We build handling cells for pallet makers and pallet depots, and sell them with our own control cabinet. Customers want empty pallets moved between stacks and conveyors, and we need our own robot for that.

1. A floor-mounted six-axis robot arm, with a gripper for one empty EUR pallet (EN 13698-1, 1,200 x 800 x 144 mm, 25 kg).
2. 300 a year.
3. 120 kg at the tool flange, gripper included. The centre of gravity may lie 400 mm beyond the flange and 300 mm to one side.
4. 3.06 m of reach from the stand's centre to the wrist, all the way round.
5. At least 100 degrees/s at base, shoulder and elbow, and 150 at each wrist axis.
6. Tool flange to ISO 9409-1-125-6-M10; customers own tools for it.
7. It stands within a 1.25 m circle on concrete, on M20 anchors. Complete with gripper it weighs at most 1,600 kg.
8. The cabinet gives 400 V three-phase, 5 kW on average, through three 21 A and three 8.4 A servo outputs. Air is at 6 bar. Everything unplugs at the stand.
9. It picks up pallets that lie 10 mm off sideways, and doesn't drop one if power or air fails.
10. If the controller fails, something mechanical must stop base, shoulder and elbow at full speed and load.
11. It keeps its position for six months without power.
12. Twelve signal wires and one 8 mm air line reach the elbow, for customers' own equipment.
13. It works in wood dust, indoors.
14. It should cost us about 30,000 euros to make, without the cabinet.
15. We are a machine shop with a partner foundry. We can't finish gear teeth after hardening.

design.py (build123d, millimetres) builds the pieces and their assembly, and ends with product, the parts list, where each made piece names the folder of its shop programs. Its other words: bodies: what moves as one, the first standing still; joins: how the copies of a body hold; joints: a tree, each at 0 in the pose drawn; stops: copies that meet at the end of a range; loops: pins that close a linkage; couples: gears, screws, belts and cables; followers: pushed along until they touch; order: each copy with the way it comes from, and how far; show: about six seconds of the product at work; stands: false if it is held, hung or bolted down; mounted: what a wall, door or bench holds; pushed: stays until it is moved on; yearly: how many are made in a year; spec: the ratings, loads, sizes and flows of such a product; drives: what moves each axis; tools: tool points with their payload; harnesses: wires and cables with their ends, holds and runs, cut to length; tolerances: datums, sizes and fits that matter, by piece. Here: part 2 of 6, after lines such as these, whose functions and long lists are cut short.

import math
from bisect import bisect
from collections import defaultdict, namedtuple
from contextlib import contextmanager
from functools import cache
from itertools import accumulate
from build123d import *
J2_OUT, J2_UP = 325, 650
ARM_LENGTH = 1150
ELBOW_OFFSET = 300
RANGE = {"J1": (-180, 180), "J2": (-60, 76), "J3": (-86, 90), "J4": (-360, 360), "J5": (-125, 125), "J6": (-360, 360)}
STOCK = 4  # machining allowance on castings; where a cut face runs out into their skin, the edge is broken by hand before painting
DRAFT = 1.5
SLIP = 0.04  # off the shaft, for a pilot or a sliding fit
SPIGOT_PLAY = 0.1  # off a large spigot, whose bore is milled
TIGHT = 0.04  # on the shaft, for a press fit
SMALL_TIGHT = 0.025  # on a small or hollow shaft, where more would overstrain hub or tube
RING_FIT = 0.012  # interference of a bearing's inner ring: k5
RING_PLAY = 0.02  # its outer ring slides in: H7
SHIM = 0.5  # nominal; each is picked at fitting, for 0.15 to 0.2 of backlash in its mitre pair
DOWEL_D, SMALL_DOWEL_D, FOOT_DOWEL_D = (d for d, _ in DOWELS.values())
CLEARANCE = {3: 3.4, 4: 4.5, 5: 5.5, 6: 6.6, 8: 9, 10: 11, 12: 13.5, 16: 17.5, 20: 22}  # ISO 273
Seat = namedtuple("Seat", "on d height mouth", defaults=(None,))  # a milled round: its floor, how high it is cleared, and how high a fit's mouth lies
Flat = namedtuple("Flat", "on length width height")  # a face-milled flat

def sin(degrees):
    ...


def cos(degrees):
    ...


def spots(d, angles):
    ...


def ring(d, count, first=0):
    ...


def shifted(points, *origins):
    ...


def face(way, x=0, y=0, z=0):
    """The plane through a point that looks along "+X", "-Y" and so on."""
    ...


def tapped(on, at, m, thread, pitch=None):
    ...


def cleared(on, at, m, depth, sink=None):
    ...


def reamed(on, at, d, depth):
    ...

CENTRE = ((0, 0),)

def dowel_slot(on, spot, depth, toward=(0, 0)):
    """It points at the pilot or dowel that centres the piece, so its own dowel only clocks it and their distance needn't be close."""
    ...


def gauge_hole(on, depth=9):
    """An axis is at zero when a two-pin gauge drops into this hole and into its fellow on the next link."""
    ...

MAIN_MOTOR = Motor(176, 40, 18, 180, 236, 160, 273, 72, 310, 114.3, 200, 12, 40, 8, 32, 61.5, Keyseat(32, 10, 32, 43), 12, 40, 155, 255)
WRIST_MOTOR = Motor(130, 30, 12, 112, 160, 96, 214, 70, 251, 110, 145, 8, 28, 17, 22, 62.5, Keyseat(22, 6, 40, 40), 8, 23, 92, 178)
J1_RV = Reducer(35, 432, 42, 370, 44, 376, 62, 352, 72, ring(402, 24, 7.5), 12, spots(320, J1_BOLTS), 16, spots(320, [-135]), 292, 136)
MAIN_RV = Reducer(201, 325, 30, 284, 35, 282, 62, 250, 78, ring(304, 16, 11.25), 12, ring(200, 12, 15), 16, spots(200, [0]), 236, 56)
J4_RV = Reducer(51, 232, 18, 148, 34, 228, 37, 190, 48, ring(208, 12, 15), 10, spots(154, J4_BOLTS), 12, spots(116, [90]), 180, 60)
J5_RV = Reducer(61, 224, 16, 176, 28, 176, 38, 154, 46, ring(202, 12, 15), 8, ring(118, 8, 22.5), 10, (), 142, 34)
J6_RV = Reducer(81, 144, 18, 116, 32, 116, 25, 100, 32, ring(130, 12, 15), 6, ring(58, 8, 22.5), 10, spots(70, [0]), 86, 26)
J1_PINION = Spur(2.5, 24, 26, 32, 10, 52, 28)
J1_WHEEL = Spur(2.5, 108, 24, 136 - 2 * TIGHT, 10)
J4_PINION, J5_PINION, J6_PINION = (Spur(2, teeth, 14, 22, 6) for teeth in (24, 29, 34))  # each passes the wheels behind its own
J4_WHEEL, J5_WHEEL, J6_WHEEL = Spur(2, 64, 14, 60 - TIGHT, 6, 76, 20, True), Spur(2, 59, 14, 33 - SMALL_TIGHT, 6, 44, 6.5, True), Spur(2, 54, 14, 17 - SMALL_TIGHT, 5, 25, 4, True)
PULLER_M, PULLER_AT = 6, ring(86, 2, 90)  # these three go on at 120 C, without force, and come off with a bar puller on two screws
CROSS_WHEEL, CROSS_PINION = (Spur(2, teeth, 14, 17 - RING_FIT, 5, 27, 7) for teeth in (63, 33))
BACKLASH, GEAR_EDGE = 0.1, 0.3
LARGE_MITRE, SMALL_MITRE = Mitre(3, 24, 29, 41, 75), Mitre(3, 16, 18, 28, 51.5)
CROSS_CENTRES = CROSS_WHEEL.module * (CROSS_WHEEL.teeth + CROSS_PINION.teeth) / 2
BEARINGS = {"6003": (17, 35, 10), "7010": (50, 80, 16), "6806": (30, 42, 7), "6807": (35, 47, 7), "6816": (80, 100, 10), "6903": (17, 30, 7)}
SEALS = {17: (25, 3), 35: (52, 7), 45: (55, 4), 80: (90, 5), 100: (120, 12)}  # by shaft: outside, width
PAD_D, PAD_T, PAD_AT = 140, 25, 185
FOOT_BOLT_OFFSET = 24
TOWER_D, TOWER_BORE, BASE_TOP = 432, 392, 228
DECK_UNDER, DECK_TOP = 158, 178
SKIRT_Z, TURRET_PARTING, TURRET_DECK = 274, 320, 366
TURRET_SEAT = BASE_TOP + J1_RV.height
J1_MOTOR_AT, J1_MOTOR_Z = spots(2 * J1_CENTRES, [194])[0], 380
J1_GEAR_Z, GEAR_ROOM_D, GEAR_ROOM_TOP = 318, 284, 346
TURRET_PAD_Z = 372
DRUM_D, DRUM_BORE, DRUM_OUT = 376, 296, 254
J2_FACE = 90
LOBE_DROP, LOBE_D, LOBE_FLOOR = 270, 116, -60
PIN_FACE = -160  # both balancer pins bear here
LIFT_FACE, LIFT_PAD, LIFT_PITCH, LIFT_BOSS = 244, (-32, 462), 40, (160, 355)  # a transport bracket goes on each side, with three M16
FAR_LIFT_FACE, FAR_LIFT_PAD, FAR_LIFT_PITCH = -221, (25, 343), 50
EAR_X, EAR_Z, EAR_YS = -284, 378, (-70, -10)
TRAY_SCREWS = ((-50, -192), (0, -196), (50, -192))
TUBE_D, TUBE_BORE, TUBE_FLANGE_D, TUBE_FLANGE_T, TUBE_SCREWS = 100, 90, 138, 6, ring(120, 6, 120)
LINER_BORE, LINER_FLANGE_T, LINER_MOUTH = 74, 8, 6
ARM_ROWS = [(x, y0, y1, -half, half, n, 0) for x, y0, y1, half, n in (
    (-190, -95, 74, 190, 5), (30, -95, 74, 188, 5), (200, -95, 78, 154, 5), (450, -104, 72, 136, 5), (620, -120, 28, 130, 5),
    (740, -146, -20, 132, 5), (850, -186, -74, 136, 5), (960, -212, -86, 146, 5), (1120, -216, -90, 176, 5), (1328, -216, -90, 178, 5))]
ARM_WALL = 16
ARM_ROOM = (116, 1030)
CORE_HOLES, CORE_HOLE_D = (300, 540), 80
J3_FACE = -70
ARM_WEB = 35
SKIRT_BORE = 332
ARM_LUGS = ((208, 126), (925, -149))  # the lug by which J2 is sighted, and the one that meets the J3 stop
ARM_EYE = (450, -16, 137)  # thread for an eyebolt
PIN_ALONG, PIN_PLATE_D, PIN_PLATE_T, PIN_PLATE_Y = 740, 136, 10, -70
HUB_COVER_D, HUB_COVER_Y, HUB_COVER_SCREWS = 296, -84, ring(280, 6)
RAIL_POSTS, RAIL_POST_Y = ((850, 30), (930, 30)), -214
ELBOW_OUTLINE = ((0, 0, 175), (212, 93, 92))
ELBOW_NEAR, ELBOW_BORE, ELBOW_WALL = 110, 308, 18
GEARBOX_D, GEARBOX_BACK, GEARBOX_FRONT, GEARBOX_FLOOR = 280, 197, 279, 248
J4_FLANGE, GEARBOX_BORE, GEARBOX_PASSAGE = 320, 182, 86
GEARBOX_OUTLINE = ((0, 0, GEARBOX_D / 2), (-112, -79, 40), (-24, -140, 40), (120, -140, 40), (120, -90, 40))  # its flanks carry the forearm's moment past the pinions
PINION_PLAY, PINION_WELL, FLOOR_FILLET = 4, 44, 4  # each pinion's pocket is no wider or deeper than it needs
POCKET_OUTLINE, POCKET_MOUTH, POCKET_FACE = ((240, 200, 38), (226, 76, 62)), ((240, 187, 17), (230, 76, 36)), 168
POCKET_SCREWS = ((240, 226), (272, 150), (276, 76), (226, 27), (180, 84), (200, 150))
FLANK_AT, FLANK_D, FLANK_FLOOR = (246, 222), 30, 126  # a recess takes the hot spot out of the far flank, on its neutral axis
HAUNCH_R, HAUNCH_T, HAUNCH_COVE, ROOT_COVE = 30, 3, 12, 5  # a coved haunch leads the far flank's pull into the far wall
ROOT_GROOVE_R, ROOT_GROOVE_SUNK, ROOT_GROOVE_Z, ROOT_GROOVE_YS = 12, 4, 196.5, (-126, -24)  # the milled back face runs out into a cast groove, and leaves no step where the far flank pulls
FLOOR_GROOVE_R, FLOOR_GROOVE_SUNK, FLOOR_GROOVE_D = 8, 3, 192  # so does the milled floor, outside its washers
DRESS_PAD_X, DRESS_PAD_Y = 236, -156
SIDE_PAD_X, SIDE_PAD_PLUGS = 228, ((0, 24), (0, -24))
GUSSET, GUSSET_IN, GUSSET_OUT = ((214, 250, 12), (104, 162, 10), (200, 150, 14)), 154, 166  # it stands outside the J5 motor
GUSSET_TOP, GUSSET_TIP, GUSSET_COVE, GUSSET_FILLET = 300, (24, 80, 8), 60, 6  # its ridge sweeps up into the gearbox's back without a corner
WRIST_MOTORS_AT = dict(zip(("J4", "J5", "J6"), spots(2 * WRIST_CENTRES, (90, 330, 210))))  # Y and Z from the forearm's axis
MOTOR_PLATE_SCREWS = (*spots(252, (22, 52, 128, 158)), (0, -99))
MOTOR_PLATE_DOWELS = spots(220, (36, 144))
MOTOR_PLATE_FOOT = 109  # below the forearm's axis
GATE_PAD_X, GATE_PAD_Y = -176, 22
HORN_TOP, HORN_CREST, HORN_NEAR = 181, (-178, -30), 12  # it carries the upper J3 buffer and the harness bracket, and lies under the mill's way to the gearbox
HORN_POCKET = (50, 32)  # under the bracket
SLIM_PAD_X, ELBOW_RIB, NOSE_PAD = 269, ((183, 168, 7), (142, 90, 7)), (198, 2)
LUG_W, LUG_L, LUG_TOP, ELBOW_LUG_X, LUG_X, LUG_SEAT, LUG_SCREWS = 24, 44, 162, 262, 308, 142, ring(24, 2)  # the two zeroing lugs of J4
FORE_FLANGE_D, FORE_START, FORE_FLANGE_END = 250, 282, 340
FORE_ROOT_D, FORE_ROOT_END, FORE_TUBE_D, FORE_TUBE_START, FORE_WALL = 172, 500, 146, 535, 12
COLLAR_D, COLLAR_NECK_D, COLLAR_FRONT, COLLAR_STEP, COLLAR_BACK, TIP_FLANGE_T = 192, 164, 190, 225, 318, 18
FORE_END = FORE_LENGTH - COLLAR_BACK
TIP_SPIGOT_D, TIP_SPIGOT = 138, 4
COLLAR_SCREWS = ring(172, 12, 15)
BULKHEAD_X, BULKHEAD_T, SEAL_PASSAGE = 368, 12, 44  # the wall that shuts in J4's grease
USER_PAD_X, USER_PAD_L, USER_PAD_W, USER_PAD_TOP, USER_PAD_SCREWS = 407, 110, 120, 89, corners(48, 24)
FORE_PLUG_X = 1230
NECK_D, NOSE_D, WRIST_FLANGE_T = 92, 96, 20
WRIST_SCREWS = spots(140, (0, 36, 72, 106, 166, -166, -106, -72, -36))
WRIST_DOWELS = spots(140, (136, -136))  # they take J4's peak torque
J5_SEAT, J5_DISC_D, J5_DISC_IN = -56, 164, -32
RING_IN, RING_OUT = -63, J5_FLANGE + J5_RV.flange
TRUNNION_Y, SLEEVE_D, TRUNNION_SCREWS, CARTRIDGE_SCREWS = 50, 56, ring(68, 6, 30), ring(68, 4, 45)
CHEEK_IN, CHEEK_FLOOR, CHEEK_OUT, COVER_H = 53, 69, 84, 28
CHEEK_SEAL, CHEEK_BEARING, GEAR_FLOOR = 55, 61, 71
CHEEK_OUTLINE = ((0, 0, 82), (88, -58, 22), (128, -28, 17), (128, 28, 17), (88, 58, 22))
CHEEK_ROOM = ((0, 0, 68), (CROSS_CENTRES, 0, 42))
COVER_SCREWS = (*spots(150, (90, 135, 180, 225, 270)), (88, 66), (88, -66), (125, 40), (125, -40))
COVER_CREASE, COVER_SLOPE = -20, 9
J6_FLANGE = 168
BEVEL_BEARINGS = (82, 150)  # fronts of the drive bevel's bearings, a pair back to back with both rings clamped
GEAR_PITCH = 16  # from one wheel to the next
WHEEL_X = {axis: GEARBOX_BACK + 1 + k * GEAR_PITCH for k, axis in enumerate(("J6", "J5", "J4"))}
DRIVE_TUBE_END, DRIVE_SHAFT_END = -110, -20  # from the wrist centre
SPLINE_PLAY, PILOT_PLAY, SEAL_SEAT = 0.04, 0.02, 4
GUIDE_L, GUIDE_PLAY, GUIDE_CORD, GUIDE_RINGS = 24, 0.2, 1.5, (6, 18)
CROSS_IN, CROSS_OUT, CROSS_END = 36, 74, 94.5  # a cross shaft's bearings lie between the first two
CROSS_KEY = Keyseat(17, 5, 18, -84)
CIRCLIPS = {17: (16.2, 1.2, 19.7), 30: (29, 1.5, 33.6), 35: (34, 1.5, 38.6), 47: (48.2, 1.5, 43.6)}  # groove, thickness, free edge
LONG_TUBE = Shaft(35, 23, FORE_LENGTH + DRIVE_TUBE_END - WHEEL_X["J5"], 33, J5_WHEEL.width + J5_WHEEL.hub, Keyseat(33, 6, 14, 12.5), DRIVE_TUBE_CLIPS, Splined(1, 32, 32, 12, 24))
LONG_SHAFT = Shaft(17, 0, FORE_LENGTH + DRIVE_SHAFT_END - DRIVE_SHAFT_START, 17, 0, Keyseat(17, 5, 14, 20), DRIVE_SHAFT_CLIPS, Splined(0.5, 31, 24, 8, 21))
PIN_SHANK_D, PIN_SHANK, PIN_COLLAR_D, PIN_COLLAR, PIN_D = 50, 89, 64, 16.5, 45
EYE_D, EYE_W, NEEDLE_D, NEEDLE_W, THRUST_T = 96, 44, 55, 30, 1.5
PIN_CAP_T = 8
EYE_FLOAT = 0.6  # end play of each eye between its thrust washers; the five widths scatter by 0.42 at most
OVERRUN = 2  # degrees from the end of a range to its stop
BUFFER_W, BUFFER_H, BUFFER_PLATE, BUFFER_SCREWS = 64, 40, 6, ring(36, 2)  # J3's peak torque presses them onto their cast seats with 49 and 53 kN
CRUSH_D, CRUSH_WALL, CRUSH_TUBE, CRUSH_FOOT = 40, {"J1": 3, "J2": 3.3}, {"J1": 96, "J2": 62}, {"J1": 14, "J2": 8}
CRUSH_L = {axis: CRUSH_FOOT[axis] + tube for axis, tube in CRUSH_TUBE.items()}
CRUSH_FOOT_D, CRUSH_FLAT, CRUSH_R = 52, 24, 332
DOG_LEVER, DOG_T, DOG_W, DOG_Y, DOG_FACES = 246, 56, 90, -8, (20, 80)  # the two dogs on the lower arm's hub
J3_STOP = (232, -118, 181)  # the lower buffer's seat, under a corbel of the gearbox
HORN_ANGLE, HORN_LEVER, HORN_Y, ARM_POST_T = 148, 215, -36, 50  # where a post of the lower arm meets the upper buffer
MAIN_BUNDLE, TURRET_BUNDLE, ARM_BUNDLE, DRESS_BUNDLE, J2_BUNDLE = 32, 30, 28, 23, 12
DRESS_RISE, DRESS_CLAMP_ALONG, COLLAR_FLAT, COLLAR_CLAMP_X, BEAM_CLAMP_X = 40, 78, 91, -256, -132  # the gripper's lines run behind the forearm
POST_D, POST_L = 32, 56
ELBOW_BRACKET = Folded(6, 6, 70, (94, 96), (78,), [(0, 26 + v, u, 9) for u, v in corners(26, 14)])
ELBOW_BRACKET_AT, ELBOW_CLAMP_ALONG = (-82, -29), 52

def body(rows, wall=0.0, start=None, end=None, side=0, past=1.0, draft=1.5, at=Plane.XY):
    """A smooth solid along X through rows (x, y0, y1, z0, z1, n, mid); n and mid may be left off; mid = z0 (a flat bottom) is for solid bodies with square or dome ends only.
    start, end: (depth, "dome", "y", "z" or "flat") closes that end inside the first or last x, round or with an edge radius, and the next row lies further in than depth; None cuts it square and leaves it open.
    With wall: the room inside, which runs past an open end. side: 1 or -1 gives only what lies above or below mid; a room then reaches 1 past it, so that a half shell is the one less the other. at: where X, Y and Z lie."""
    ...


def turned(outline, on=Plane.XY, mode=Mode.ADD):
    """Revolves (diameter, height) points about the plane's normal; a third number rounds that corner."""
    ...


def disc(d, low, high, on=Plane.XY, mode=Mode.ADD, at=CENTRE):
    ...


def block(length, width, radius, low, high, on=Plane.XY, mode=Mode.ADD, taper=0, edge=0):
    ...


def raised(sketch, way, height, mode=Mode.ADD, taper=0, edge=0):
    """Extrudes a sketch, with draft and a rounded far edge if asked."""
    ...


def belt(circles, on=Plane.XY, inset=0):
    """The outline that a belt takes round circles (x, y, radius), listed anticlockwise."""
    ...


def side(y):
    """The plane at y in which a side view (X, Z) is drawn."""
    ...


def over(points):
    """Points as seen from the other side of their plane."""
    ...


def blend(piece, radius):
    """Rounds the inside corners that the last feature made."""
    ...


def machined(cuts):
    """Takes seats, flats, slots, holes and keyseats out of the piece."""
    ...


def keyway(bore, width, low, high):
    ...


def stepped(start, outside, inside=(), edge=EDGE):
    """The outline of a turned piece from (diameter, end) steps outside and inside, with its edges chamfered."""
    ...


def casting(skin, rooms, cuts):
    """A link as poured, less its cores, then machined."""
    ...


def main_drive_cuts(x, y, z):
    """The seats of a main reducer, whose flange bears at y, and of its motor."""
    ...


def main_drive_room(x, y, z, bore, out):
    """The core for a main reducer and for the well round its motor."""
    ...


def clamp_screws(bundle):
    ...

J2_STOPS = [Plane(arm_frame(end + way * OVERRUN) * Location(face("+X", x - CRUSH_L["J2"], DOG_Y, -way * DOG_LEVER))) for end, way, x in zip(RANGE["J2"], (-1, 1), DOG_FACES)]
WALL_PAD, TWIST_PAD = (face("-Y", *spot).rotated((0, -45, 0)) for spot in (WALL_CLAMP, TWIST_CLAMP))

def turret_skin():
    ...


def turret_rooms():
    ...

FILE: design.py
TURRET_CUTS = {
    "skirt": Seat(face("-Z", z=SKIRT_Z), TOWER_D + 10, STOCK + 1),
    "skirt bore": Seat(face("-Z", z=TURRET_SEAT - 7), J1_RV.nose_d + 6, 20),
    "carrier pilot": Seat(face("-Z", z=TURRET_SEAT), J1_RV.carrier_d, 7, 7),
    "dowel slot": dowel_slot(face("-Z", z=TURRET_SEAT), *over(J1_RV.dowel), 14),
    "J1 motor face": Flat(face("+Z", J1_MOTOR_AT[0], J1_MOTOR_AT[1] - 22, J1_MOTOR_Z), 200, 236, STOCK),
    "ear": Flat(face("+Z", EAR_X - 5, sum(EAR_YS) / 2 - 20, EAR_Z), 66, 160, STOCK + 2),
    "tray pad": Flat(face("+Z", 20, -193, TURRET_PAD_Z), 190, 48, STOCK),
    "tube face": Seat(face("+Z", z=TURRET_PAD_Z), 146, 13),
    "tube pilot": Seat(face("+Z", z=GEAR_ROOM_TOP - 1), TUBE_D, TURRET_PAD_Z - GEAR_ROOM_TOP + 1, TURRET_PAD_Z - GEAR_ROOM_TOP + 1),
    "J1 motor pilot": Seat(face("+Z", *J1_MOTOR_AT, J1_MOTOR_Z - 6), MAIN_MOTOR.pilot_d, 6, 6),
    "carrier screws": cleared(face("+Z", z=J1_MOTOR_Z), J1_RV.carrier_at, J1_RV.carrier_m, J1_MOTOR_Z - TURRET_SEAT, 32),
    "J1 motor screws": tapped(face("+Z", *J1_MOTOR_AT, J1_MOTOR_Z), ring(MAIN_MOTOR.bolt_circle, 4, 45), MAIN_MOTOR.bolt, 20),
    "tube screws": tapped(face("+Z", z=TURRET_PAD_Z), TUBE_SCREWS, 6, 13),
    "tray screws": tapped(face("+Z", z=TURRET_PAD_Z), TRAY_SCREWS, 8, 16),
    "post screws": tapped(face("+Z", z=EAR_Z), [(EAR_X, y) for y in EAR_YS], 12, 24),
    "J1 grease ports": tapped(face("+Z", z=TURRET_DECK + 1), spots(220, (-60, 100)), 10, 24, 1)._replace(sink=(18, 3)),
    **main_drive_cuts(J2_OUT, J2_FACE, J2_UP),
    **{f"stop screw {k}": tapped(seat, CENTRE, 8, 15) for k, seat in enumerate(J2_STOPS, 1)},
    "clamp screws": tapped(WALL_PAD, clamp_screws(J2_BUNDLE), 6, 15),
    "trunk clamp screws": tapped(TWIST_PAD, clamp_screws(MAIN_BUNDLE), 6, 15),
    "lifting pad": Flat(face("+Y", LIFT_PAD[0], LIFT_FACE, LIFT_PAD[1]), 44, 160, STOCK),
    "lifting boss": Seat(face("+Y", LIFT_BOSS[0], LIFT_FACE, LIFT_BOSS[1]), 50, STOCK + 1),
    "lifting threads": tapped(face("+Y", y=LIFT_FACE), over([*shifted(ring(LIFT_PITCH, 2, 90), LIFT_PAD), LIFT_BOSS]), 16, 24),
    "far lifting pad": Flat(face("-Y", FAR_LIFT_PAD[0], FAR_LIFT_FACE, FAR_LIFT_PAD[1]), 236, 56, STOCK + 1),
    "far lifting threads": tapped(side(FAR_LIFT_FACE), shifted([(k * FAR_LIFT_PITCH, 0) for k in (-1, 0, 1)], FAR_LIFT_PAD), 16, 24),
    "J1 gauge": gauge_hole(face("-Y", 0, 3 - TOWER_D / 2, SKIRT_Z + 11)),
    "J2 gauge": gauge_hole(face("+X", J2_OUT + DRUM_D / 2, J2_FACE + 20, J2_UP)),
    "pin face": Seat(face("-Y", J2_OUT, PIN_FACE, J2_UP - LOBE_DROP), LOBE_D + 8, STOCK + 1),
    "pin bore": Seat(face("-Y", J2_OUT, PIN_FACE + 92, J2_UP - LOBE_DROP), PIN_SHANK_D, 92, 92),
}


@cache
def make_turret():
    return casting(turret_skin(), turret_rooms(), TURRET_CUTS)


ARM_HUBS = {"J2": (0, J2_FACE, 360), "J3": (ARM_LENGTH, J3_FACE, 350)}  # place, reducer flange, skirt


def elbow_frame(j3):
    return Pos(ARM_LENGTH, 0, 0) * Rot(0, 90 - j3, 0)


HORN_SEAT = Plane(Rot(0, -HORN_ANGLE, 0) * Pos(HORN_LEVER, HORN_Y, -BUFFER_H))


@cache
def lower_arm_skin():
    with BuildPart() as dog:
        block(DOG_T + 5, DOG_W, 0, 150, DOG_LEVER + 30, taper=DRAFT)
        fillet(dog.edges(), 5)
    with BuildPart() as skin:
        add(body(ARM_ROWS, start=(190, "y"), end=(178, "y"), draft=2))
        for x, y, skirt in ARM_HUBS.values():
            disc(skirt, y - 76, y - 4 + STOCK, face("+Y", x))
        turned([(0, 100), (124, 100), (96, STOCK - PIN_FACE), (0, STOCK - PIN_FACE)], face("-Y", PIN_ALONG))
        for x, z in RAIL_POSTS:
            turned([(0, 165), (58, 165), (40, STOCK - RAIL_POST_Y), (0, STOCK - RAIL_POST_Y)], face("-Y", x, 0, z))
        block(64, 44, 20, 40, J2_FACE - 6, face("+Y", ARM_LUGS[0][0], 0, ARM_LUGS[0][1]), edge=4)
        block(56, 66, 10, 100, -ARM_LUGS[1][1], face("-Z", ARM_LUGS[1][0], -128), taper=3, edge=4)
        for way, x in zip(("+Z", "-Z"), DOG_FACES):
            add(Location(face(way, x + DOG_T / 2, DOG_Y)) * dog.part)
        struck, half = elbow_frame(RANGE["J3"][1] + OVERRUN) * Location(HORN_SEAT.offset(BUFFER_H)), BUFFER_W / 2 - 2
        with BuildSketch(Plane(struck * Location(side(-100)))) as post:
            Polygon((-half, 0), (half, 0), (half, ARM_POST_T), (12 - half, ARM_POST_T), align=None)
            fillet(vertices(), 4)
        raised(post.sketch, (0, 1, 0), 100 + half, edge=3)
    return skin.part


@cache
def lower_arm_rooms():
    first, last = ARM_ROOM
    with BuildPart() as rooms:
        add(body(ARM_ROWS[1:-1], ARM_WALL, draft=2))
        block(600, 600, 0, first, last, face("+X"), Mode.INTERSECT)
        disc(SKIRT_BORE + 2 * ARM_WALL - 6, -240, 100, face("+Y"), Mode.SUBTRACT, ((0, 0), (ARM_LENGTH, 0)))
        turned([(0, -220), (90, -220), (90, PIN_PLATE_Y - ARM_WALL, 8), (170, PIN_PLATE_Y - ARM_WALL, 12), (170, 80), (0, 80)], face("+Y", PIN_ALONG), Mode.SUBTRACT)
        disc(44, -44, 0, face("+Z", *ARM_EYE), Mode.SUBTRACT)
        disc(CORE_HOLE_D, 40, 140, side(0), at=[(x, 0) for x in CORE_HOLES])
        turned([(0, PIN_FACE - 15), (42, PIN_FACE - 15), (42, PIN_PLATE_Y + STOCK), (PIN_PLATE_D + 6, PIN_PLATE_Y + STOCK), (PIN_PLATE_D + 10, 40), (0, 40)], face("+Y", PIN_ALONG))
        for x, y, _ in ARM_HUBS.values():
            seat, pilot = y - MAIN_RV.height, MAIN_RV.carrier_d - 2 * STOCK
            turned([(0, seat + STOCK), (pilot, seat + STOCK), (pilot, seat + 8 + STOCK), (296, seat + 8 + STOCK), (SKIRT_BORE, seat + 30, 8), (SKIRT_BORE, y + 12), (0, y + 12)], face("+Y", x))
            floor = seat - ARM_WEB - STOCK
            mouth = [(288, floor - 85)] if x else [(312, floor - 31, 10), (262, floor - 35, 3), (266, floor - 85)]
            turned([(0, floor), (284 if x else 312, floor, 10), *mouth, (0, floor - 85)], face("+Y", x))
    return rooms.part


def hub_cuts(name, x, y):
    seat = face("+Y", x, y - MAIN_RV.height)
    outer = face("-Y", x, y - MAIN_RV.height - ARM_WEB)
    return {
        f"{name} skirt": Seat(face("+Y", x, y - 4), 364, STOCK + 1),
        f"{name} land": Seat(seat.offset(8), 290, STOCK + 1),
        f"{name} pilot": Seat(seat, MAIN_RV.carrier_d, 8, 8),
        f"{name} dowel slot": dowel_slot(seat, *MAIN_RV.dowel, 14),
        f"{name} screws": cleared(seat, MAIN_RV.carrier_at, MAIN_RV.carrier_m, ARM_WEB + STOCK),
        f"{name} bolt face": Seat(outer, 236, STOCK + 1),
    }


LOWER_ARM_CUTS = {
    **hub_cuts("J2", *ARM_HUBS["J2"][:2]),
    **hub_cuts("J3", *ARM_HUBS["J3"][:2]),
    "pin plate seat": Seat(face("+Y", PIN_ALONG, PIN_PLATE_Y), PIN_PLATE_D + 2, STOCK + 1),
    "cover ledge": Seat(side(HUB_COVER_Y), HUB_COVER_D + 2, 13),
    "cover screws": tapped(side(HUB_COVER_Y), HUB_COVER_SCREWS, 6, 14),
    "pin face": Seat(face("-Y", PIN_ALONG, PIN_FACE), 110, 8),
    "pin bore": Seat(face("-Y", PIN_ALONG, PIN_PLATE_Y + 2), PIN_SHANK_D, 92, 92),
    **{f"post face {k}": Seat(face("-Y", x, RAIL_POST_Y, z), 48, STOCK + 1) for k, (x, z) in enumerate(RAIL_POSTS, 1)},
    "post screws": tapped(side(RAIL_POST_Y), RAIL_POSTS, 12, 60),
    "eyebolt thread": tapped(face("+Z", *ARM_EYE), CENTRE, 16, 29),
    "J2 gauge": gauge_hole(face("-Z", 0, J2_FACE - 12, -ARM_HUBS["J2"][2] / 2)),
    "J3 gauge": gauge_hole(face("+Z", ARM_LENGTH, -165, 179), 11),
}


@cache
def make_lower_arm():
    return casting(lower_arm_skin(), lower_arm_rooms(), LOWER_ARM_CUTS)


def fore(way, x, y=0, z=0):
    """A plane placed from the forearm's axis, in the elbow's frame."""
    return face(way, x, y, ELBOW_OFFSET + z)


@cache
def elbow_skin():
    back, front = GEARBOX_BACK - STOCK, GEARBOX_FRONT + STOCK
    with BuildPart() as gearbox:
        raised(belt(GEARBOX_OUTLINE, fore("+X", back)), (1, 0, 0), front - back)
        block(50, 100, 22, 100, POCKET_FACE + STOCK, fore("+Y", SIDE_PAD_X), taper=3)
        blend(gearbox, 5)
        block(52, 72, 20, 120, STOCK - DRESS_PAD_Y, fore("-Y", DRESS_PAD_X), taper=3)
        blend(gearbox, 5)
        block(LUG_W, LUG_L, 5, 120, LUG_TOP, fore("+Z", ELBOW_LUG_X), edge=3)
        blend(gearbox, 4)
        block(18, 84, 7, 110, POCKET_FACE - 4, fore("+Y", SLIM_PAD_X), taper=DRAFT, edge=2)
        with BuildSketch(face("+X", back, *J3_STOP[1:])):  # the corbel
            Polygon((-33, 0), (58, 0), (58, 40), (-33, 40), align=None)
        extrude(amount=front - back)
        block(200, 100, 0, 0, 100, face("-Z", J3_STOP[0], J3_FACE - 50, J3_STOP[2]), Mode.SUBTRACT)  # the lower arm swings under it
    with BuildPart() as gusset:
        with BuildSketch(side(ELBOW_NEAR - 10)) as web:
            add(belt(GUSSET))
            with Locations((back, GUSSET_TOP)):
                RectangleRounded(*GUSSET_TIP, align=(Align.MIN, Align.MAX))
            fillet(vertices().sort_by_distance((back, GUSSET[0][1]))[0], GUSSET_COVE)
        raised(web.sketch, (0, 1, 0), GUSSET_OUT - ELBOW_NEAR + 10, edge=4)
        block(2 * GUSSET_IN, 2 * MOTOR_PLATE_FOOT + 12, 6, 0, back, fore("+X", 0), Mode.SUBTRACT, edge=GUSSET_FILLET)
    wall, under = J3_FACE - STOCK, J3_STOP[2]
    low, high = under - HAUNCH_COVE - HAUNCH_T, under + HAUNCH_T
    with BuildPart() as haunch:
        with BuildSketch(side(0)):
            Polygon((0, low), (front, low), (front, high + 10), (back, high + 10), (back, high), (back - HAUNCH_R, high), align=None)
            fillet(vertices().sort_by_distance((back, high))[0], ROOT_COVE)
        extrude(amount=HAUNCH_R - wall, dir=(0, -1, 0))
        block(200, 100, HAUNCH_R, 0, ELBOW_OFFSET, face("+Z", back - 100, wall - 50), Mode.SUBTRACT)
        block(100, 100, HAUNCH_COVE, 0, front, face("+X", 0, wall - 50, under - 50), Mode.SUBTRACT)
    with BuildPart() as skin:
        raised(belt(ELBOW_OUTLINE, side(0)), (0, 1, 0), ELBOW_NEAR, taper=DRAFT, edge=7)
        raised(belt(ELBOW_OUTLINE, side(0)), (0, -1, 0), STOCK - J3_FACE, taper=DRAFT)
        block(50, 60, 4, 160, STOCK - GATE_PAD_X, face("-X", y=GATE_PAD_Y))
        with BuildSketch(side(J3_FACE + 1)) as horn:
            root, tip = (HORN_SEAT.from_local_coords((u, 0, 0)) for u in (-52, BUFFER_W / 2 + 3))
            Polygon((root.X, root.Z), (6, 166), *((x, HORN_TOP) for x in HORN_CREST[::-1]), (tip.X, tip.Z), align=None)
            fillet(vertices().sort_by(Axis.Y)[-3:], 3)
        raised(horn.sketch, (0, 1, 0), HORN_NEAR - J3_FACE - 1, edge=2)
        add(gearbox.part)
        add(gusset.part)
        add(haunch.part)
        raised(belt(ELBOW_RIB, side(ELBOW_NEAR - 6)), (0, 1, 0), 18, taper=5, edge=4)
        block(36, 60, 8, ELBOW_NEAR - 6, ELBOW_NEAR + 8, face("+Y", NOSE_PAD[0], 0, NOSE_PAD[1]), taper=5, edge=2)
        raised(belt(POCKET_OUTLINE, side(60), -3), (0, 1, 0), POCKET_FACE + STOCK - 60, taper=DRAFT)
    return skin.part


@cache
def elbow_rooms():
    with BuildPart() as rooms:
        raised(belt(((60, 26, 151), ELBOW_OUTLINE[1]), side(J3_FACE + ELBOW_WALL), ELBOW_WALL), (0, 1, 0), ELBOW_NEAR - J3_FACE - 2 * ELBOW_WALL, edge=8)
        block(200, 400, 0, -100, 100, face("+Y"), Mode.SUBTRACT)
        disc(ELBOW_BORE + 2 * ELBOW_WALL, -100, 100, face("+Y"), Mode.SUBTRACT)
        main_drive_room(0, J3_FACE, 0, ELBOW_BORE, ELBOW_NEAR + 30)
        floor, seat, pilot = GEARBOX_FLOOR - STOCK, J4_FLANGE - J4_RV.height + STOCK, J4_RV.carrier_d - 2 * STOCK
        turned([(0, 180), (GEARBOX_BORE, 180), (GEARBOX_BORE, floor, 1), (GEARBOX_PASSAGE, floor), (GEARBOX_PASSAGE, seat), (pilot, seat), (pilot, 298), (0, 298)], fore("+X", 0))
        for (axis, spot), pinion in zip(WRIST_MOTORS_AT.items(), (J4_PINION, J5_PINION, J6_PINION)):
            pocket, end = pinion.module * (pinion.teeth + 2) + 2 * PINION_PLAY, WHEEL_X[axis] + pinion.width + PINION_PLAY
            well = [(pocket, end, 8), (PINION_WELL, end + (pocket - PINION_WELL) / 2, 8)] if axis == "J6" else [(pocket, end, 8)] if axis == "J5" else []
            turned([(0, 180), (pocket, 180), *well, (PINION_WELL if well else pocket, GEARBOX_FLOOR + 2, FLOOR_FILLET), (0, GEARBOX_FLOOR + 2)], fore("+X", 0, *spot))
        with Locations(fore("+X", GEARBOX_FLOOR + FLOOR_GROOVE_SUNK - FLOOR_GROOVE_R)):
            Torus(FLOOR_GROOVE_D / 2, FLOOR_GROOVE_R)
        (far, near), r = ROOT_GROOVE_YS, ROOT_GROOVE_R
        turned([(0, far), (2 * r, far, r - 1), (2 * r, near, r - 1), (0, near)], face("+Y", GEARBOX_BACK + ROOT_GROOVE_SUNK - r, 0, ROOT_GROOVE_Z))
        raised(belt(POCKET_MOUTH, side(POCKET_FACE + 18)), (0, -1, 0), POCKET_FACE - 38, edge=8)
        block(*HORN_POCKET, 10, -5, 24, face("-Z", ELBOW_BRACKET_AT[0] - 27, ELBOW_BRACKET_AT[1], HORN_TOP), edge=6)
        turned([(0, FLANK_FLOOR), (FLANK_D - 4, FLANK_FLOOR, 8), (FLANK_D, 160), (0, 160)], face("-Y", FLANK_AT[0], 0, FLANK_AT[1]))
    return rooms.part


ELBOW_BRACKET_FOOT = Plane((*ELBOW_BRACKET_AT, HORN_TOP), (-1, 0, 0), (0, 0, 1))
ELBOW_CUTS = {
    "far face": Flat(face("-Y", 66, J3_FACE, -12), 520, 344, 15),
    **main_drive_cuts(0, J3_FACE, 0),
    "lower stop screws": tapped(face("-Z", *J3_STOP), BUFFER_SCREWS, 8, 18),
    "upper stop screws": tapped(Plane(HORN_SEAT.origin, HORN_SEAT.y_dir, HORN_SEAT.z_dir), BUFFER_SCREWS, 8, 18),
    "J3 gauge": gauge_hole(face("-X", 1 - ELBOW_OUTLINE[0][2], J3_FACE + 12)),
    "J4 gauge": gauge_hole(fore("+Z", ELBOW_LUG_X, 0, LUG_TOP)),
    "dress pad": Flat(fore("-Y", DRESS_PAD_X, DRESS_PAD_Y), 70, 170, STOCK),
    "dress screws": tapped(fore("-Y", DRESS_PAD_X, DRESS_PAD_Y), ring(36, 2, 90 + DRESS_RISE), 6, 14),
    "pocket face": Flat(face("+Y", 228, POCKET_FACE, 184), 140, 364, STOCK),
    "cover screws": tapped(face("+Y", y=POCKET_FACE), over(POCKET_SCREWS), 6, 14),
    "J4 grease ports": tapped(fore("+Y", SIDE_PAD_X, POCKET_FACE), SIDE_PAD_PLUGS, 10, 12, 1)._replace(depth=84),
    "J4 rim": Seat(fore("+X", GEARBOX_FRONT), GEARBOX_D + 10, 16),
    "J4 pilot": Seat(fore("+X", J4_FLANGE - J4_RV.height), J4_RV.carrier_d, 7, 7),
    "J4 screws": cleared(fore("+X", J4_FLANGE - J4_RV.height), over(J4_RV.carrier_at), J4_RV.carrier_m, 28),
    "J4 dowel": dowel_slot(fore("+X", J4_FLANGE - J4_RV.height), *over(J4_RV.dowel), 14),
    "gate pad": Flat(face("-X", GATE_PAD_X, GATE_PAD_Y), 140, 80, STOCK),
    "bracket screws": tapped(ELBOW_BRACKET_FOOT, [hole[1:3] for hole in ELBOW_BRACKET.holes], 8, 16),
    "gearbox face": Flat(fore("-X", GEARBOX_BACK, -14, 19), 320, 260, STOCK + 1),
    "gearbox floor": Seat(fore("-X", GEARBOX_FLOOR), GEARBOX_BORE - 2, STOCK + 1),
    **{f"{axis} pinion relief": Seat(fore("-X", GEARBOX_FLOOR + 9, *spot), 20, 8) for axis, spot in WRIST_MOTORS_AT.items()},
    "plate screws": tapped(fore("-X", GEARBOX_BACK), over(MOTOR_PLATE_SCREWS), 8, 20),
    "plate dowels": reamed(fore("-X", GEARBOX_BACK), over(MOTOR_PLATE_DOWELS), DOWEL_D, 13),
}


@cache
def make_elbow_housing():
    return casting(elbow_skin(), elbow_rooms(), ELBOW_CUTS)


@cache
def forearm_skin():
    """Its axis is Z, measured from J3."""
    tip, end = FORE_END - TIP_FLANGE_T - 2, FORE_END + TIP_SPIGOT
    with BuildPart() as skin:
        turned([(0, FORE_START), (FORE_FLANGE_D, FORE_START), (FORE_FLANGE_D, FORE_FLANGE_END + 2, 4), (FORE_ROOT_D + 2, FORE_FLANGE_END + 2, 6),
                (FORE_ROOT_D - 2, FORE_ROOT_END, 40), (FORE_TUBE_D, FORE_TUBE_START, 40), (FORE_TUBE_D, tip, 3), (COLLAR_D, tip, 3), (COLLAR_D, end), (0, end)])
        block(LUG_L, LUG_W, 5, 110, LUG_SEAT, face("+Y", z=LUG_X))
        block(USER_PAD_W + 2, USER_PAD_L + 2, 8, 55, USER_PAD_TOP, face("+Y", z=USER_PAD_X), taper=DRAFT, edge=3)  # pad for the user's equipment
    return skin.part

@cache
def forearm_rooms():
    bore, pilot = FORE_TUBE_D - 2 * FORE_WALL, J4_RV.spigot_d - 6
    with BuildPart() as rooms:
        turned([(0, FORE_START - 20), (230, FORE_START - 20), (230, J4_FLANGE - 3, 3), (pilot, J4_FLANGE - 3), (pilot, BULKHEAD_X, 2), (SEAL_PASSAGE - 6, BULKHEAD_X),
                (SEAL_PASSAGE - 6, BULKHEAD_X + BULKHEAD_T), (pilot, BULKHEAD_X + BULKHEAD_T, 8), (pilot, FORE_ROOT_END - 4, 20), (bore, FORE_TUBE_START - 4, 20), (bore, FORE_END + 20), (0, FORE_END + 20)])
    return rooms.part


FOREARM_CUTS = {
    "flange seat": Seat(face("-Z", z=J4_FLANGE), J4_RV.flange_d + 4, J4_FLANGE - FORE_START + 1),
    "pilot": Seat(face("-Z", z=J4_FLANGE + 36), J4_RV.spigot_d, 36, 36),
    "seal seat": Seat(face("-Z", z=BULKHEAD_X + SEALS[35][1] + 1), SEALS[35][0], SEALS[35][1] + 1, SEALS[35][1] + 1),
    "tube passage": Seat(face("-Z", z=BULKHEAD_X + BULKHEAD_T + 1), SEAL_PASSAGE, 6),
    "root screws": cleared(face("-Z", z=J4_FLANGE), J4_RV.case_at, J4_RV.case_m, 26),
    "tip screws": cleared(face("+Z", z=FORE_END), COLLAR_SCREWS, 10, TIP_FLANGE_T),
    "lug screws": tapped(face("+Y", 0, LUG_SEAT, LUG_X), LUG_SCREWS, 6, 14),
    "lug dowel": reamed(face("+Y", 0, LUG_SEAT, LUG_X), CENTRE, SMALL_DOWEL_D, 9),
    "pad screws": tapped(face("+Y", 0, USER_PAD_TOP, USER_PAD_X), USER_PAD_SCREWS, 8, 14),
    "grease port": tapped(face("-X", -FORE_ROOT_D / 2 - 1, 0, BULKHEAD_X - 6), CENTRE, 10, 15, 1),
    "vent": tapped(face("+X", FORE_TUBE_D / 2, 0, FORE_PLUG_X), CENTRE, 10, FORE_WALL + 3, 1),
}
FOREARM_FACES = ((FORE_FLANGE_END, 2, 189), (FORE_END - TIP_FLANGE_T, -2, 154), (FORE_END, TIP_SPIGOT, TIP_SPIGOT_D - SPIGOT_PLAY))  # turned: place, stock, inner diameter


@cache
def make_forearm():
    with BuildPart() as piece:
        add(casting(forearm_skin(), forearm_rooms(), FOREARM_CUTS))
        for z, stock, inner in FOREARM_FACES:
            turned([(inner, z), (FORE_FLANGE_D + 2, z), (FORE_FLANGE_D + 2, z + stock), (inner, z + stock)], mode=Mode.SUBTRACT)
    return piece.part


@cache
def wrist_housing_skin():
    flange = WRIST_FLANGE_T - COLLAR_FRONT
    with BuildPart() as skin:
        turned([(0, -COLLAR_FRONT - 3), (COLLAR_NECK_D, -COLLAR_FRONT - 3), (COLLAR_NECK_D, flange, 3), (118, flange, 3), (NECK_D, flange + 26, 30), (NECK_D, 0), (0, 0)], face("+X"))
        turned([(0, J5_SEAT - 7), (J5_DISC_D, J5_SEAT - 7), (J5_DISC_D, J5_DISC_IN, 6), (NOSE_D, J5_DISC_IN, 3), (NOSE_D, TRUNNION_Y + 3), (0, TRUNNION_Y + 3)], face("+Y"))
    return skin.part


@cache
def wrist_housing_rooms():
    with BuildPart() as rooms:
        turned([(0, -COLLAR_FRONT - 15), (73, -COLLAR_FRONT - 15), (73, -76), (79, -72), (79, -10), (0, -10)], face("+X"))
        turned([(0, J5_SEAT - 20), (82, J5_SEAT - 20), (82, 33, 4), (SLEEVE_D - 6, 33), (SLEEVE_D - 6, TRUNNION_Y + 15), (0, TRUNNION_Y + 15)], face("+Y"))
    return rooms.part


BEVEL_BORE = COLLAR_FRONT - BEVEL_BEARINGS[0] + SHIM
WRIST_HOUSING_CUTS = {
    "reducer rim": Seat(side(J5_SEAT - 4), J5_DISC_D + 6, 4),
    "carrier pilot": Seat(side(J5_SEAT), J5_RV.carrier_d, 4, 4),
    "carrier screws": tapped(side(J5_SEAT), J5_RV.carrier_at, J5_RV.carrier_m, 15),
    "collar face": Seat(face("-X", -COLLAR_FRONT), COLLAR_NECK_D + 6, 4),
    "bearing bore": Seat(face("-X", BEVEL_BORE - COLLAR_FRONT), 80 + RING_PLAY, BEVEL_BORE, BEVEL_BORE),
    "gear passage": Seat(face("-X", -72), 76.5, 11),
    "collar screws": cleared(face("-X", -COLLAR_FRONT), WRIST_SCREWS, 8, WRIST_FLANGE_T),
    "collar dowels": reamed(face("-X", -COLLAR_FRONT), WRIST_DOWELS, DOWEL_D, 13),
    "trunnion face": Seat(face("+Y", y=TRUNNION_Y), NOSE_D + 6, 4),
    "trunnion bore": Seat(face("+Y", y=32), SLEEVE_D, 18, 18),
    "trunnion screws": tapped(face("+Y", y=TRUNNION_Y), TRUNNION_SCREWS, 5, 8),
    "grease inlet": tapped(face("-Z", 0, 10, -NOSE_D / 2), CENTRE, 10, 10, 1),
    "grease outlet": tapped(face("+Z", 0, 10, NOSE_D / 2), CENTRE, 10, 10, 1),
    "J5 gauge": gauge_hole(face("+Z", 0, J5_SEAT + 10, J5_DISC_D / 2)),
}


@cache
def make_wrist_housing():
    return casting(wrist_housing_skin(), wrist_housing_rooms(), WRIST_HOUSING_CUTS)


@cache
def wrist_body_skin():
    """The fork that swings about J5: X runs toward the tool flange."""
    with BuildPart() as skin:
        turned([(0, 45), (96, 45), (J6_RV.flange_d, 122, 60), (J6_RV.flange_d, J6_FLANGE + 3), (0, J6_FLANGE + 3)], face("+X"))
        block(72, 100, 24, 0, -RING_IN + 4, face("-Y", 120))
        disc(88, 0, CHEEK_IN + 2, face("+Y", CROSS_CENTRES))
        turned([(0, RING_IN), (J5_DISC_D + 7, RING_IN), (J5_DISC_D + 7, J5_DISC_IN + 3, 8), (NOSE_D + 7, J5_DISC_IN + 3), (NOSE_D + 7, CHEEK_IN), (0, CHEEK_IN)], face("+Y"), Mode.SUBTRACT)
        for angle in RANGE["J5"]:  # the neck lies in these scoops at full swing
            disc(NECK_D + 5, 0, 200, Plane((0, 0, 0), (0, 1, 0), (-cos(angle), 0, sin(angle))), Mode.SUBTRACT)
        raised(belt(((0, 0, J5_RV.flange_d / 2), (108, 0, 56)), side(RING_OUT - 3)), (0, 1, 0), RING_IN - RING_OUT + 3, edge=3)
        raised(belt(CHEEK_OUTLINE, side(CHEEK_OUT + 3)), (0, -1, 0), CHEEK_OUT + 3 - CHEEK_IN, edge=4)
    return skin.part


@cache
def wrist_body_rooms():
    with BuildPart() as rooms:
        turned([(0, 98), (62, 98, 8), (80, 137), (110, 137), (110, J6_FLANGE + 15), (0, J6_FLANGE + 15)], face("+X"))
        turned([(0, 8), (36, 8), (56, 19), (56, 33), (50, 36), (50, 80), (0, 80)], face("+Y", CROSS_CENTRES))
        raised(belt(CHEEK_ROOM, side(GEAR_FLOOR + 3)), (0, 1, 0), 26)
        disc(80, CHEEK_IN - 5, 80, face("+Y"))
        disc(J5_RV.nose_d - 7, RING_OUT - 15, RING_IN + 5, face("+Y"))
    return rooms.part


WRIST_BODY_CUTS = {
    "ring face": Flat(face("-Y", 26, RING_OUT), 300, 240, 3),
    "J6 grease ports": tapped(side(RING_OUT), ((132, 24), (132, -24)), 10, 12, 1)._replace(depth=60),
    "ring bore": Seat(side(RING_IN + 1), J5_RV.nose_d, RING_IN + 1 - RING_OUT, RING_IN + 1 - RING_OUT),
    "ring screws": tapped(side(RING_OUT), J5_RV.case_at, J5_RV.case_m, 15),
    "cover face": Flat(face("+Y", 31, CHEEK_OUT), 250, 180, 3),
    "gear floor": Seat(face("+Y", y=GEAR_FLOOR), 130, 4),
    "cartridge face": Seat(face("+Y", CROSS_CENTRES, CHEEK_FLOOR), 81, 6),
    "bearing bore": Seat(face("+Y", y=CHEEK_BEARING), BEARINGS["6816"][1], GEAR_FLOOR - CHEEK_BEARING, GEAR_FLOOR - CHEEK_BEARING),
    "bearing shoulder": Seat(face("+Y", y=CHEEK_BEARING - 1), 94, 1),
    "seal seat": Seat(face("+Y", y=CHEEK_SEAL), *SEALS[80], SEALS[80][1]),
    "seal shoulder": Seat(face("+Y", y=CHEEK_IN - 1), 86, 3),
    "cartridge bore": Seat(face("+Y", CROSS_CENTRES, 32), SLEEVE_D, CHEEK_FLOOR - 32, CHEEK_FLOOR - 32),
    "cartridge screws": tapped(face("+Y", CROSS_CENTRES, CHEEK_FLOOR), CARTRIDGE_SCREWS, 5, 9),
    "cover screws": tapped(face("+Y", y=CHEEK_OUT), COVER_SCREWS, 5, 12),
    "J6 face": Seat(face("+X", J6_FLANGE), J6_RV.flange_d + 6, 4),
    "J6 pilot": Seat(face("+X", J6_FLANGE - 34), J6_RV.spigot_d, 34, 34),
    "J6 screws": tapped(face("+X", J6_FLANGE), J6_RV.case_at, J6_RV.case_m, 14),
    "J5 gauge": gauge_hole(face("+Z", 0, (RING_IN + RING_OUT) / 2, J5_RV.flange_d / 2)),
    "J6 gauge": gauge_hole(face("-Z", J6_FLANGE - 18, 0, -J6_RV.flange_d / 2)),
    **{f"user thread {k}": tapped(Plane((J6_FLANGE - 14, 0, 0), (1, 0, 0), (0, cos(a), sin(a))).offset(J6_RV.flange_d / 2), CENTRE, 5, 7) for k, a in enumerate((30, -30), 1)},
}


@cache
def make_wrist_body():
    return casting(wrist_body_skin(), wrist_body_rooms(), WRIST_BODY_CUTS)


@cache
def gear_cover_skin():
    with BuildPart() as skin:
        raised(belt(CHEEK_OUTLINE, Plane.XY.offset(-2)), (0, 0, 1), COVER_H + 2, taper=2)
        split(bisect_by=Plane((COVER_CREASE, 0, COVER_H), z_dir=(-sin(COVER_SLOPE), 0, cos(COVER_SLOPE))), keep=Keep.BOTTOM)
        fillet([e for e in skin.edges() if e.bounding_box().min.Z > 5 and not (e.geom_type == GeomType.LINE and abs(e.center().X - COVER_CREASE) < 1)], 3)
    return skin.part


@cache
def gear_cover_rooms():
    with BuildPart() as rooms:
        raised(belt(CHEEK_ROOM, Plane.XY.offset(-2), -0.5), (0, 0, 1), 16.5, taper=2, edge=2)
        raised(belt(((0, 0, 18), (CROSS_CENTRES, 0, 30)), Plane.XY.offset(10)), (0, 0, 1), 12, taper=3, edge=3)
    return rooms.part


GEAR_COVER_CUTS = {
    "joint face": Flat(face("-Z", 31), 250, 180, 2),
    "screws": cleared(face("+Z", z=COVER_H), COVER_SCREWS, 5, COVER_H, 12),
    "grease ports": tapped(face("+Z", z=COVER_H), ((45, 38), (45, -38)), 10, 17, 1)._replace(sink=(16, 3)),
}


@cache
def make_gear_cover():
    return casting(gear_cover_skin(), gear_cover_rooms(), GEAR_COVER_CUTS)


# ================================================================ gears


def involute(radius, base):
    angle = math.acos(min(base / radius, 1))
    return math.tan(angle) - angle


def gap_angle(radius, module, teeth, backlash=BACKLASH):
    """Half the angle of a 20 degree tooth gap at that radius, in radians."""
    pitch = module * teeth / 2
    return (math.pi * module / 2 + backlash) / (2 * pitch) + involute(radius, pitch * cos(20)) - involute(pitch, pitch * cos(20))


# Their flanks bear 470 MPa at rated torque and 740 at peak. They are gas-nitrided, which doesn't move the teeth and is no step here
def spur_blank(gear):
    hub = [(gear.hub_d, gear.width + gear.hub)] if gear.hub else []
    return stepped(0, [(gear.module * (gear.teeth + 2), gear.width), *hub], [(gear.bore, gear.width + gear.hub)], GEAR_EDGE)


def toothed(gear, backlash, crest=1):
    """The outline of a gear or spline, with a tooth along +X."""
    pitch = gear.module * gear.teeth / 2
    root, tip = pitch - 1.25 * gear.module, pitch + crest * gear.module
    low = max(pitch * cos(20), root + 0.48 * gear.module)
    point = lambda r, a: (r * math.cos(a), r * math.sin(a))
    half = lambda r: gap_angle(r, gear.module, gear.teeth, backlash)
    flank = [point(r, half(r)) for r in (low, pitch, tip)]
    foot = point(root, half(low) - 0.42 * gear.module / root)
    with BuildLine(mode=Mode.PRIVATE) as gap:
        for s, points in ((1, flank), (-1, over(flank))):
            ThreePointArc(*points)
            RadiusArc(points[0], (foot[0], s * foot[1]), -0.55 * gear.module * s)
        Line(foot, *over([foot]))
        RadiusArc(flank[2], point(tip, 2 * math.pi / gear.teeth - half(tip)), -tip)
    return Wire([Rot(0, 0, (k + 0.5) * 360 / gear.teeth) * edge for k in range(gear.teeth) for edge in gap.edges()])


def puller_holes(gear):
    return [tapped(face("-Z"), PULLER_AT, PULLER_M, gear.width + 3)] if gear.pulled else []


def spur_gear(gear):
    """A tooth and the keyway point along +X."""
    core, tip = gear.module * (gear.teeth - 2.5) - 2, gear.module * (gear.teeth + 2)
    with BuildPart() as piece:
        turned([(min(d, core), z) for d, z in spur_blank(gear) if d != tip])
        keyway(gear.bore, gear.key, 0, gear.width + gear.hub)
        machined(puller_holes(gear))
        extrude(Face(toothed(gear, BACKLASH), [Wire.make_circle(core / 2)]), gear.width, dir=(0, 0, 1))
    return piece.part


# The mitres are ground Zerol pairs from a gear maker; their curved teeth are drawn straight
def mitre_head(gear):
    """The blank of a mitre gear whose apex is the origin, from its back to its front."""
    pitch, tall = gear.module * gear.teeth / 2, gear.module * cos(45)
    slope = (pitch + tall) / (pitch - tall)
    return [(2 * (2 * pitch - gear.back), -gear.back), (gear.tip_d, gear.tip_d / 2 - 2 * pitch), (gear.tip_d, -gear.tip_d / 2 / slope), (2 * gear.front * slope, -gear.front)]


def mitre_gap(gear):
    """One flank on the back cone, as (above the pitch line, aside): root, then three points of its arc."""
    teeth = gear.teeth / cos(45)
    pitch = gear.module * teeth / 2
    radii = (max(pitch * cos(20) + 0.1, pitch - gear.module), pitch + 0.1 * gear.module, pitch + 1.25 * gear.module)
    arc = [(r * math.cos(gap_angle(r, gear.module, teeth)) - pitch, r * math.sin(gap_angle(r, gear.module, teeth))) for r in radii]
    return [(-1.25 * gear.module, arc[0][1] - 0.1 * (arc[0][0] + 1.25 * gear.module)), *arc]


def mitre_teeth(gear):
    """Cuts the teeth; one points along +X."""
    pitch = gear.module * gear.teeth / 2
    with BuildPart() as gap:
        for size in (0.6, 1.02):
            flank = [(u * size, v * size) for u, v in mitre_gap(gear)]
            with BuildSketch(Plane((pitch * size, 0, -pitch * size), (1, 0, 1), (-1, 0, 1))):
                with BuildLine():
                    ThreePointArc(*flank[1:])
                    ThreePointArc(*over(flank[1:]))
                    Polyline(flank[1], flank[0], *over(flank[:2]))
                    Line(flank[3], over(flank)[3])
                make_face()
        loft(ruled=True)
    add([Rot(0, 0, (k + 0.5) * 360 / gear.teeth) * gap.part.solid() for k in range(gear.teeth)], mode=Mode.SUBTRACT)


def mitre_blank(gear, start, outside, inside=()):
    """A stepped hub that ends in the gear's head."""
    head = mitre_head(gear)
    outline = stepped(start, [*outside, (200, -gear.front)], inside)
    rim = [k for k, p in enumerate(outline) if p[0] > 190]
    return outline[:rim[0]] + head + outline[rim[-1] + 1:]


@cache
def make_j1_wheel():
    return spur_gear(J1_WHEEL)


@cache
def make_j1_pinion():
    return spur_gear(J1_PINION)


@cache
def make_j4_pinion():
    return spur_gear(J4_PINION)


@cache
def make_j5_pinion():
    return spur_gear(J5_PINION)


@cache
def make_j6_pinion():
    return spur_gear(J6_PINION)


@cache
def make_j4_wheel():
    return spur_gear(J4_WHEEL)


@cache
def make_j5_wheel():
    return spur_gear(J5_WHEEL)


@cache
def make_j6_wheel():
    return spur_gear(J6_WHEEL)


@cache
def make_cross_wheel():
    return spur_gear(CROSS_WHEEL)


@cache
def make_cross_pinion():
    return spur_gear(CROSS_PINION)


def hub_start(shaft, end):
    return end - shaft.spline.length - shaft.spline.neck - shaft.spline.pilot


def hub_bore(shaft, end):
    """The pilot and the crests of the spline in a drive bevel, as steps."""
    spline = shaft.spline
    return [(shaft.d + PILOT_PLAY, end - spline.length - 1), (spline.module * (spline.teeth - 1.5), end + 2)]


BEVEL_NUT, J6_DRIVE_CLIP = -BEVEL_BEARINGS[1] - BEARINGS["7010"][2], -45
J5_DRIVE_BEVEL = mitre_blank(LARGE_MITRE, hub_start(LONG_TUBE, DRIVE_TUBE_END), [(50, BEVEL_NUT - 1), (47.5, BEVEL_NUT + 1.5), (50 + RING_FIT, -BEVEL_BEARINGS[0]), (57, -LARGE_MITRE.back)],
                             [*hub_bore(LONG_TUBE, DRIVE_TUBE_END), (38, J6_DRIVE_CLIP), (42 + RING_PLAY, -LARGE_MITRE.front)])
J6_DRIVE_BEVEL = mitre_blank(SMALL_MITRE, hub_start(LONG_SHAFT, DRIVE_SHAFT_END), [(28, -51), (30 + RING_FIT, -31), (33, -SMALL_MITRE.back)], hub_bore(LONG_SHAFT, DRIVE_SHAFT_END))
J5_INPUT_BEVEL = mitre_blank(LARGE_MITRE, SHIM - 52, [(44, -LARGE_MITRE.back)], [(25 - TIGHT, -LARGE_MITRE.front)])
J6_INPUT_BEVEL = mitre_blank(SMALL_MITRE, SHIM - CROSS_IN, [(30, -SMALL_MITRE.back)], [(17 - SMALL_TIGHT, -SMALL_MITRE.front)])
CROSS_SHAFT = mitre_blank(SMALL_MITRE, -CROSS_END, [(17 + RING_FIT, SHIM - CROSS_IN), (22, -SMALL_MITRE.back)])
CROSS_SHAFT_CUTS = {"keyseat": CROSS_KEY, "end screw": tapped(face("-Z", z=-CROSS_END), CENTRE, 6, 13)}


def clip_groove(shaft, z):
    """A circlip's groove below z: diameter, from, to."""
    groove, thickness, _ = CIRCLIPS[shaft]
    return groove, z - thickness - 0.1, z


def grooved(d, low, high):
    turned([(d, low), (d + 12, low), (d + 12, high), (d, high)], mode=Mode.SUBTRACT)


def mitre_gear(gear, outline, bore, key):
    with BuildPart() as piece:
        turned(outline)
        mitre_teeth(gear)
        keyway(bore, key, min(p[1] for p in outline), -gear.front)
    return piece.part


def drive_bevel(gear, outline, shaft, end, clip=None):
    spline = shaft.spline
    with BuildPart() as piece:
        turned(outline)
        mitre_teeth(gear)
        extrude(Pos(0, 0, end - spline.length - 2) * Face(toothed(spline, 0, 1.25)), spline.length + 5, dir=(0, 0, 1), mode=Mode.SUBTRACT)
        if clip:
            grooved(*clip_groove(*clip))
    return piece.part


@cache
def make_j5_drive_bevel():
    return drive_bevel(LARGE_MITRE, J5_DRIVE_BEVEL, LONG_TUBE, DRIVE_TUBE_END)


@cache
def make_j6_drive_bevel():
    return drive_bevel(SMALL_MITRE, J6_DRIVE_BEVEL, LONG_SHAFT, DRIVE_SHAFT_END, (30, J6_DRIVE_CLIP))


@cache
def make_j5_input_bevel():
    return mitre_gear(LARGE_MITRE, J5_INPUT_BEVEL, 25, 8)


@cache
def make_j6_input_bevel():
    return mitre_gear(SMALL_MITRE, J6_INPUT_BEVEL, 17, 5)


@cache
def make_cross_shaft():
    with BuildPart() as piece:
        turned(CROSS_SHAFT)
        mitre_teeth(SMALL_MITRE)
        machined(CROSS_SHAFT_CUTS.values())
    return piece.part


# ================================================================ turned pieces


def round_piece(outline, cuts=None):
    with BuildPart() as piece:
        turned(outline)
        machined((cuts or {}).values())
    return piece.part


def top(z):
    return face("+Z", z=z)


def bottom(z):
    return face("-Z", z=z)


FOOT_PAD = stepped(0, [(PAD_D, PAD_T)], edge=1)
FOOT_PAD_CUTS = {"bolt holes": cleared(top(PAD_T), ((FOOT_BOLT_OFFSET, -FOOT_BOLT_OFFSET), (-FOOT_BOLT_OFFSET, FOOT_BOLT_OFFSET)), 20, PAD_T), "dowel hole": cleared(top(PAD_T), CENTRE, FOOT_DOWEL_D, PAD_T)}


@cache
def make_foot_pad():
    return round_piece(FOOT_PAD, FOOT_PAD_CUTS)


CABLE_TUBE = stepped(DECK_UNDER + 2 - TURRET_PAD_Z, [(TUBE_D - SLIP, 0), (TUBE_FLANGE_D, TUBE_FLANGE_T)], [(TUBE_BORE, TUBE_FLANGE_T)], 1.5)
CABLE_TUBE_CUTS = {"screw holes": cleared(top(TUBE_FLANGE_T), TUBE_SCREWS, 6, TUBE_FLANGE_T)}


@cache
def make_cable_tube():
    return round_piece(CABLE_TUBE, CABLE_TUBE_CUTS)


LINER_END = DECK_UNDER - 6 - TURRET_PAD_Z - TUBE_FLANGE_T
TUBE_LINER = [*stepped(LINER_END, [(TUBE_BORE - 0.4, 0), (TUBE_FLANGE_D, LINER_FLANGE_T)])[:-2], (LINER_BORE, LINER_FLANGE_T, LINER_MOUTH), (LINER_BORE, LINER_END, LINER_MOUTH)]
TUBE_LINER_CUTS = {"screw holes": cleared(top(LINER_FLANGE_T), TUBE_SCREWS[::2], 6, LINER_FLANGE_T), "head holes": cleared(top(LINER_FLANGE_T), TUBE_SCREWS[1::2], 10, LINER_FLANGE_T)}


@cache
def make_tube_liner():
    """The harness slides on it, and touches no steel."""
    return round_piece(TUBE_LINER, TUBE_LINER_CUTS)


J1_CRUSH_TUBE = stepped(0, [(CRUSH_FOOT_D, CRUSH_FOOT["J1"]), (CRUSH_D, CRUSH_L["J1"])], [(0, CRUSH_FOOT["J1"]), (CRUSH_D - 2 * CRUSH_WALL["J1"], CRUSH_L["J1"])])
J1_CRUSH_TUBE_CUTS = {"flat": Flat(face("+Y", 0, CRUSH_FLAT, CRUSH_FOOT["J1"] / 2), 130, 42, CRUSH_FOOT_D / 2 - CRUSH_FLAT),
                      "screw": tapped(face("+Y", 0, CRUSH_FLAT, CRUSH_FOOT["J1"] / 2), CENTRE, 6, 16)}
J2_CRUSH_TUBE = stepped(0, [(CRUSH_D, CRUSH_L["J2"])], [(0, CRUSH_FOOT["J2"]), (CRUSH_D - 2 * CRUSH_WALL["J2"], CRUSH_L["J2"])])
J2_CRUSH_TUBE_CUTS = {"screw hole": cleared(bottom(0), CENTRE, 8, CRUSH_FOOT["J2"])}


@cache
def make_j1_crush_tube():
    return round_piece(J1_CRUSH_TUBE, J1_CRUSH_TUBE_CUTS)


@cache
def make_j2_crush_tube():
    return round_piece(J2_CRUSH_TUBE, J2_CRUSH_TUBE_CUTS)


PIN_END = PIN_COLLAR + EYE_W + 2 * THRUST_T + EYE_FLOAT
BALANCER_PIN = stepped(-PIN_SHANK, [(PIN_SHANK_D + TIGHT, 0), (PIN_COLLAR_D, PIN_COLLAR), (PIN_D - SLIP, PIN_END)], edge=1)
BALANCER_PIN_CUTS = {"cap screw": tapped(top(PIN_END), CENTRE, 12, 22), "plate screw": tapped(bottom(-PIN_SHANK), CENTRE, 12, 22)}


@cache
def make_balancer_pin():
    return round_piece(BALANCER_PIN, BALANCER_PIN_CUTS)


PIN_CAP = stepped(0, [(PIN_COLLAR_D, PIN_CAP_T)], [(CLEARANCE[12], PIN_CAP_T)])


@cache
def make_pin_cap():
    return round_piece(PIN_CAP)


PIN_PLATE = stepped(0, [(PIN_PLATE_D, PIN_PLATE_T)], [(CLEARANCE[12], PIN_PLATE_T)], 1)


@cache
def make_pin_plate():
    return round_piece(PIN_PLATE)


POST = stepped(0, [(POST_D, POST_L)], [(CLEARANCE[12], POST_L)])


@cache
def make_post():
    return round_piece(POST)


PINION_SPACER = stepped(0, [(34, GEAR_PITCH)], [(WRIST_MOTOR.shaft + 0.1, GEAR_PITCH)])


@cache
def make_pinion_spacer():
    with BuildPart() as piece:
        turned(PINION_SPACER)
        keyway(WRIST_MOTOR.shaft, WRIST_MOTOR.key.width, 0, GEAR_PITCH)
    return piece.part


BEVEL_SPACER_L = BEVEL_BEARINGS[1] - BEVEL_BEARINGS[0] - BEARINGS["7010"][2]  # the two are ground together, so that the pair keeps its preload
BEARING_SPACER = stepped(0, [(57, BEVEL_SPACER_L)], [(50.1, BEVEL_SPACER_L)])
OUTER_SPACER = stepped(0, [(BEARINGS["7010"][1] - 0.2, BEVEL_SPACER_L)], [(72, BEVEL_SPACER_L)])


@cache
def make_bearing_spacer():
    return round_piece(BEARING_SPACER)


@cache
def make_outer_spacer():
    return round_piece(OUTER_SPACER)


SHAFT_GUIDE = stepped(0, [(LONG_TUBE.bore - 0.5, GUIDE_L)], [(LONG_SHAFT.d + GUIDE_PLAY, GUIDE_L)], 0.8)
GUIDE_GROOVES = [(LONG_TUBE.bore - 1.6 * GUIDE_CORD, z - 1, z + 1) for z in GUIDE_RINGS]
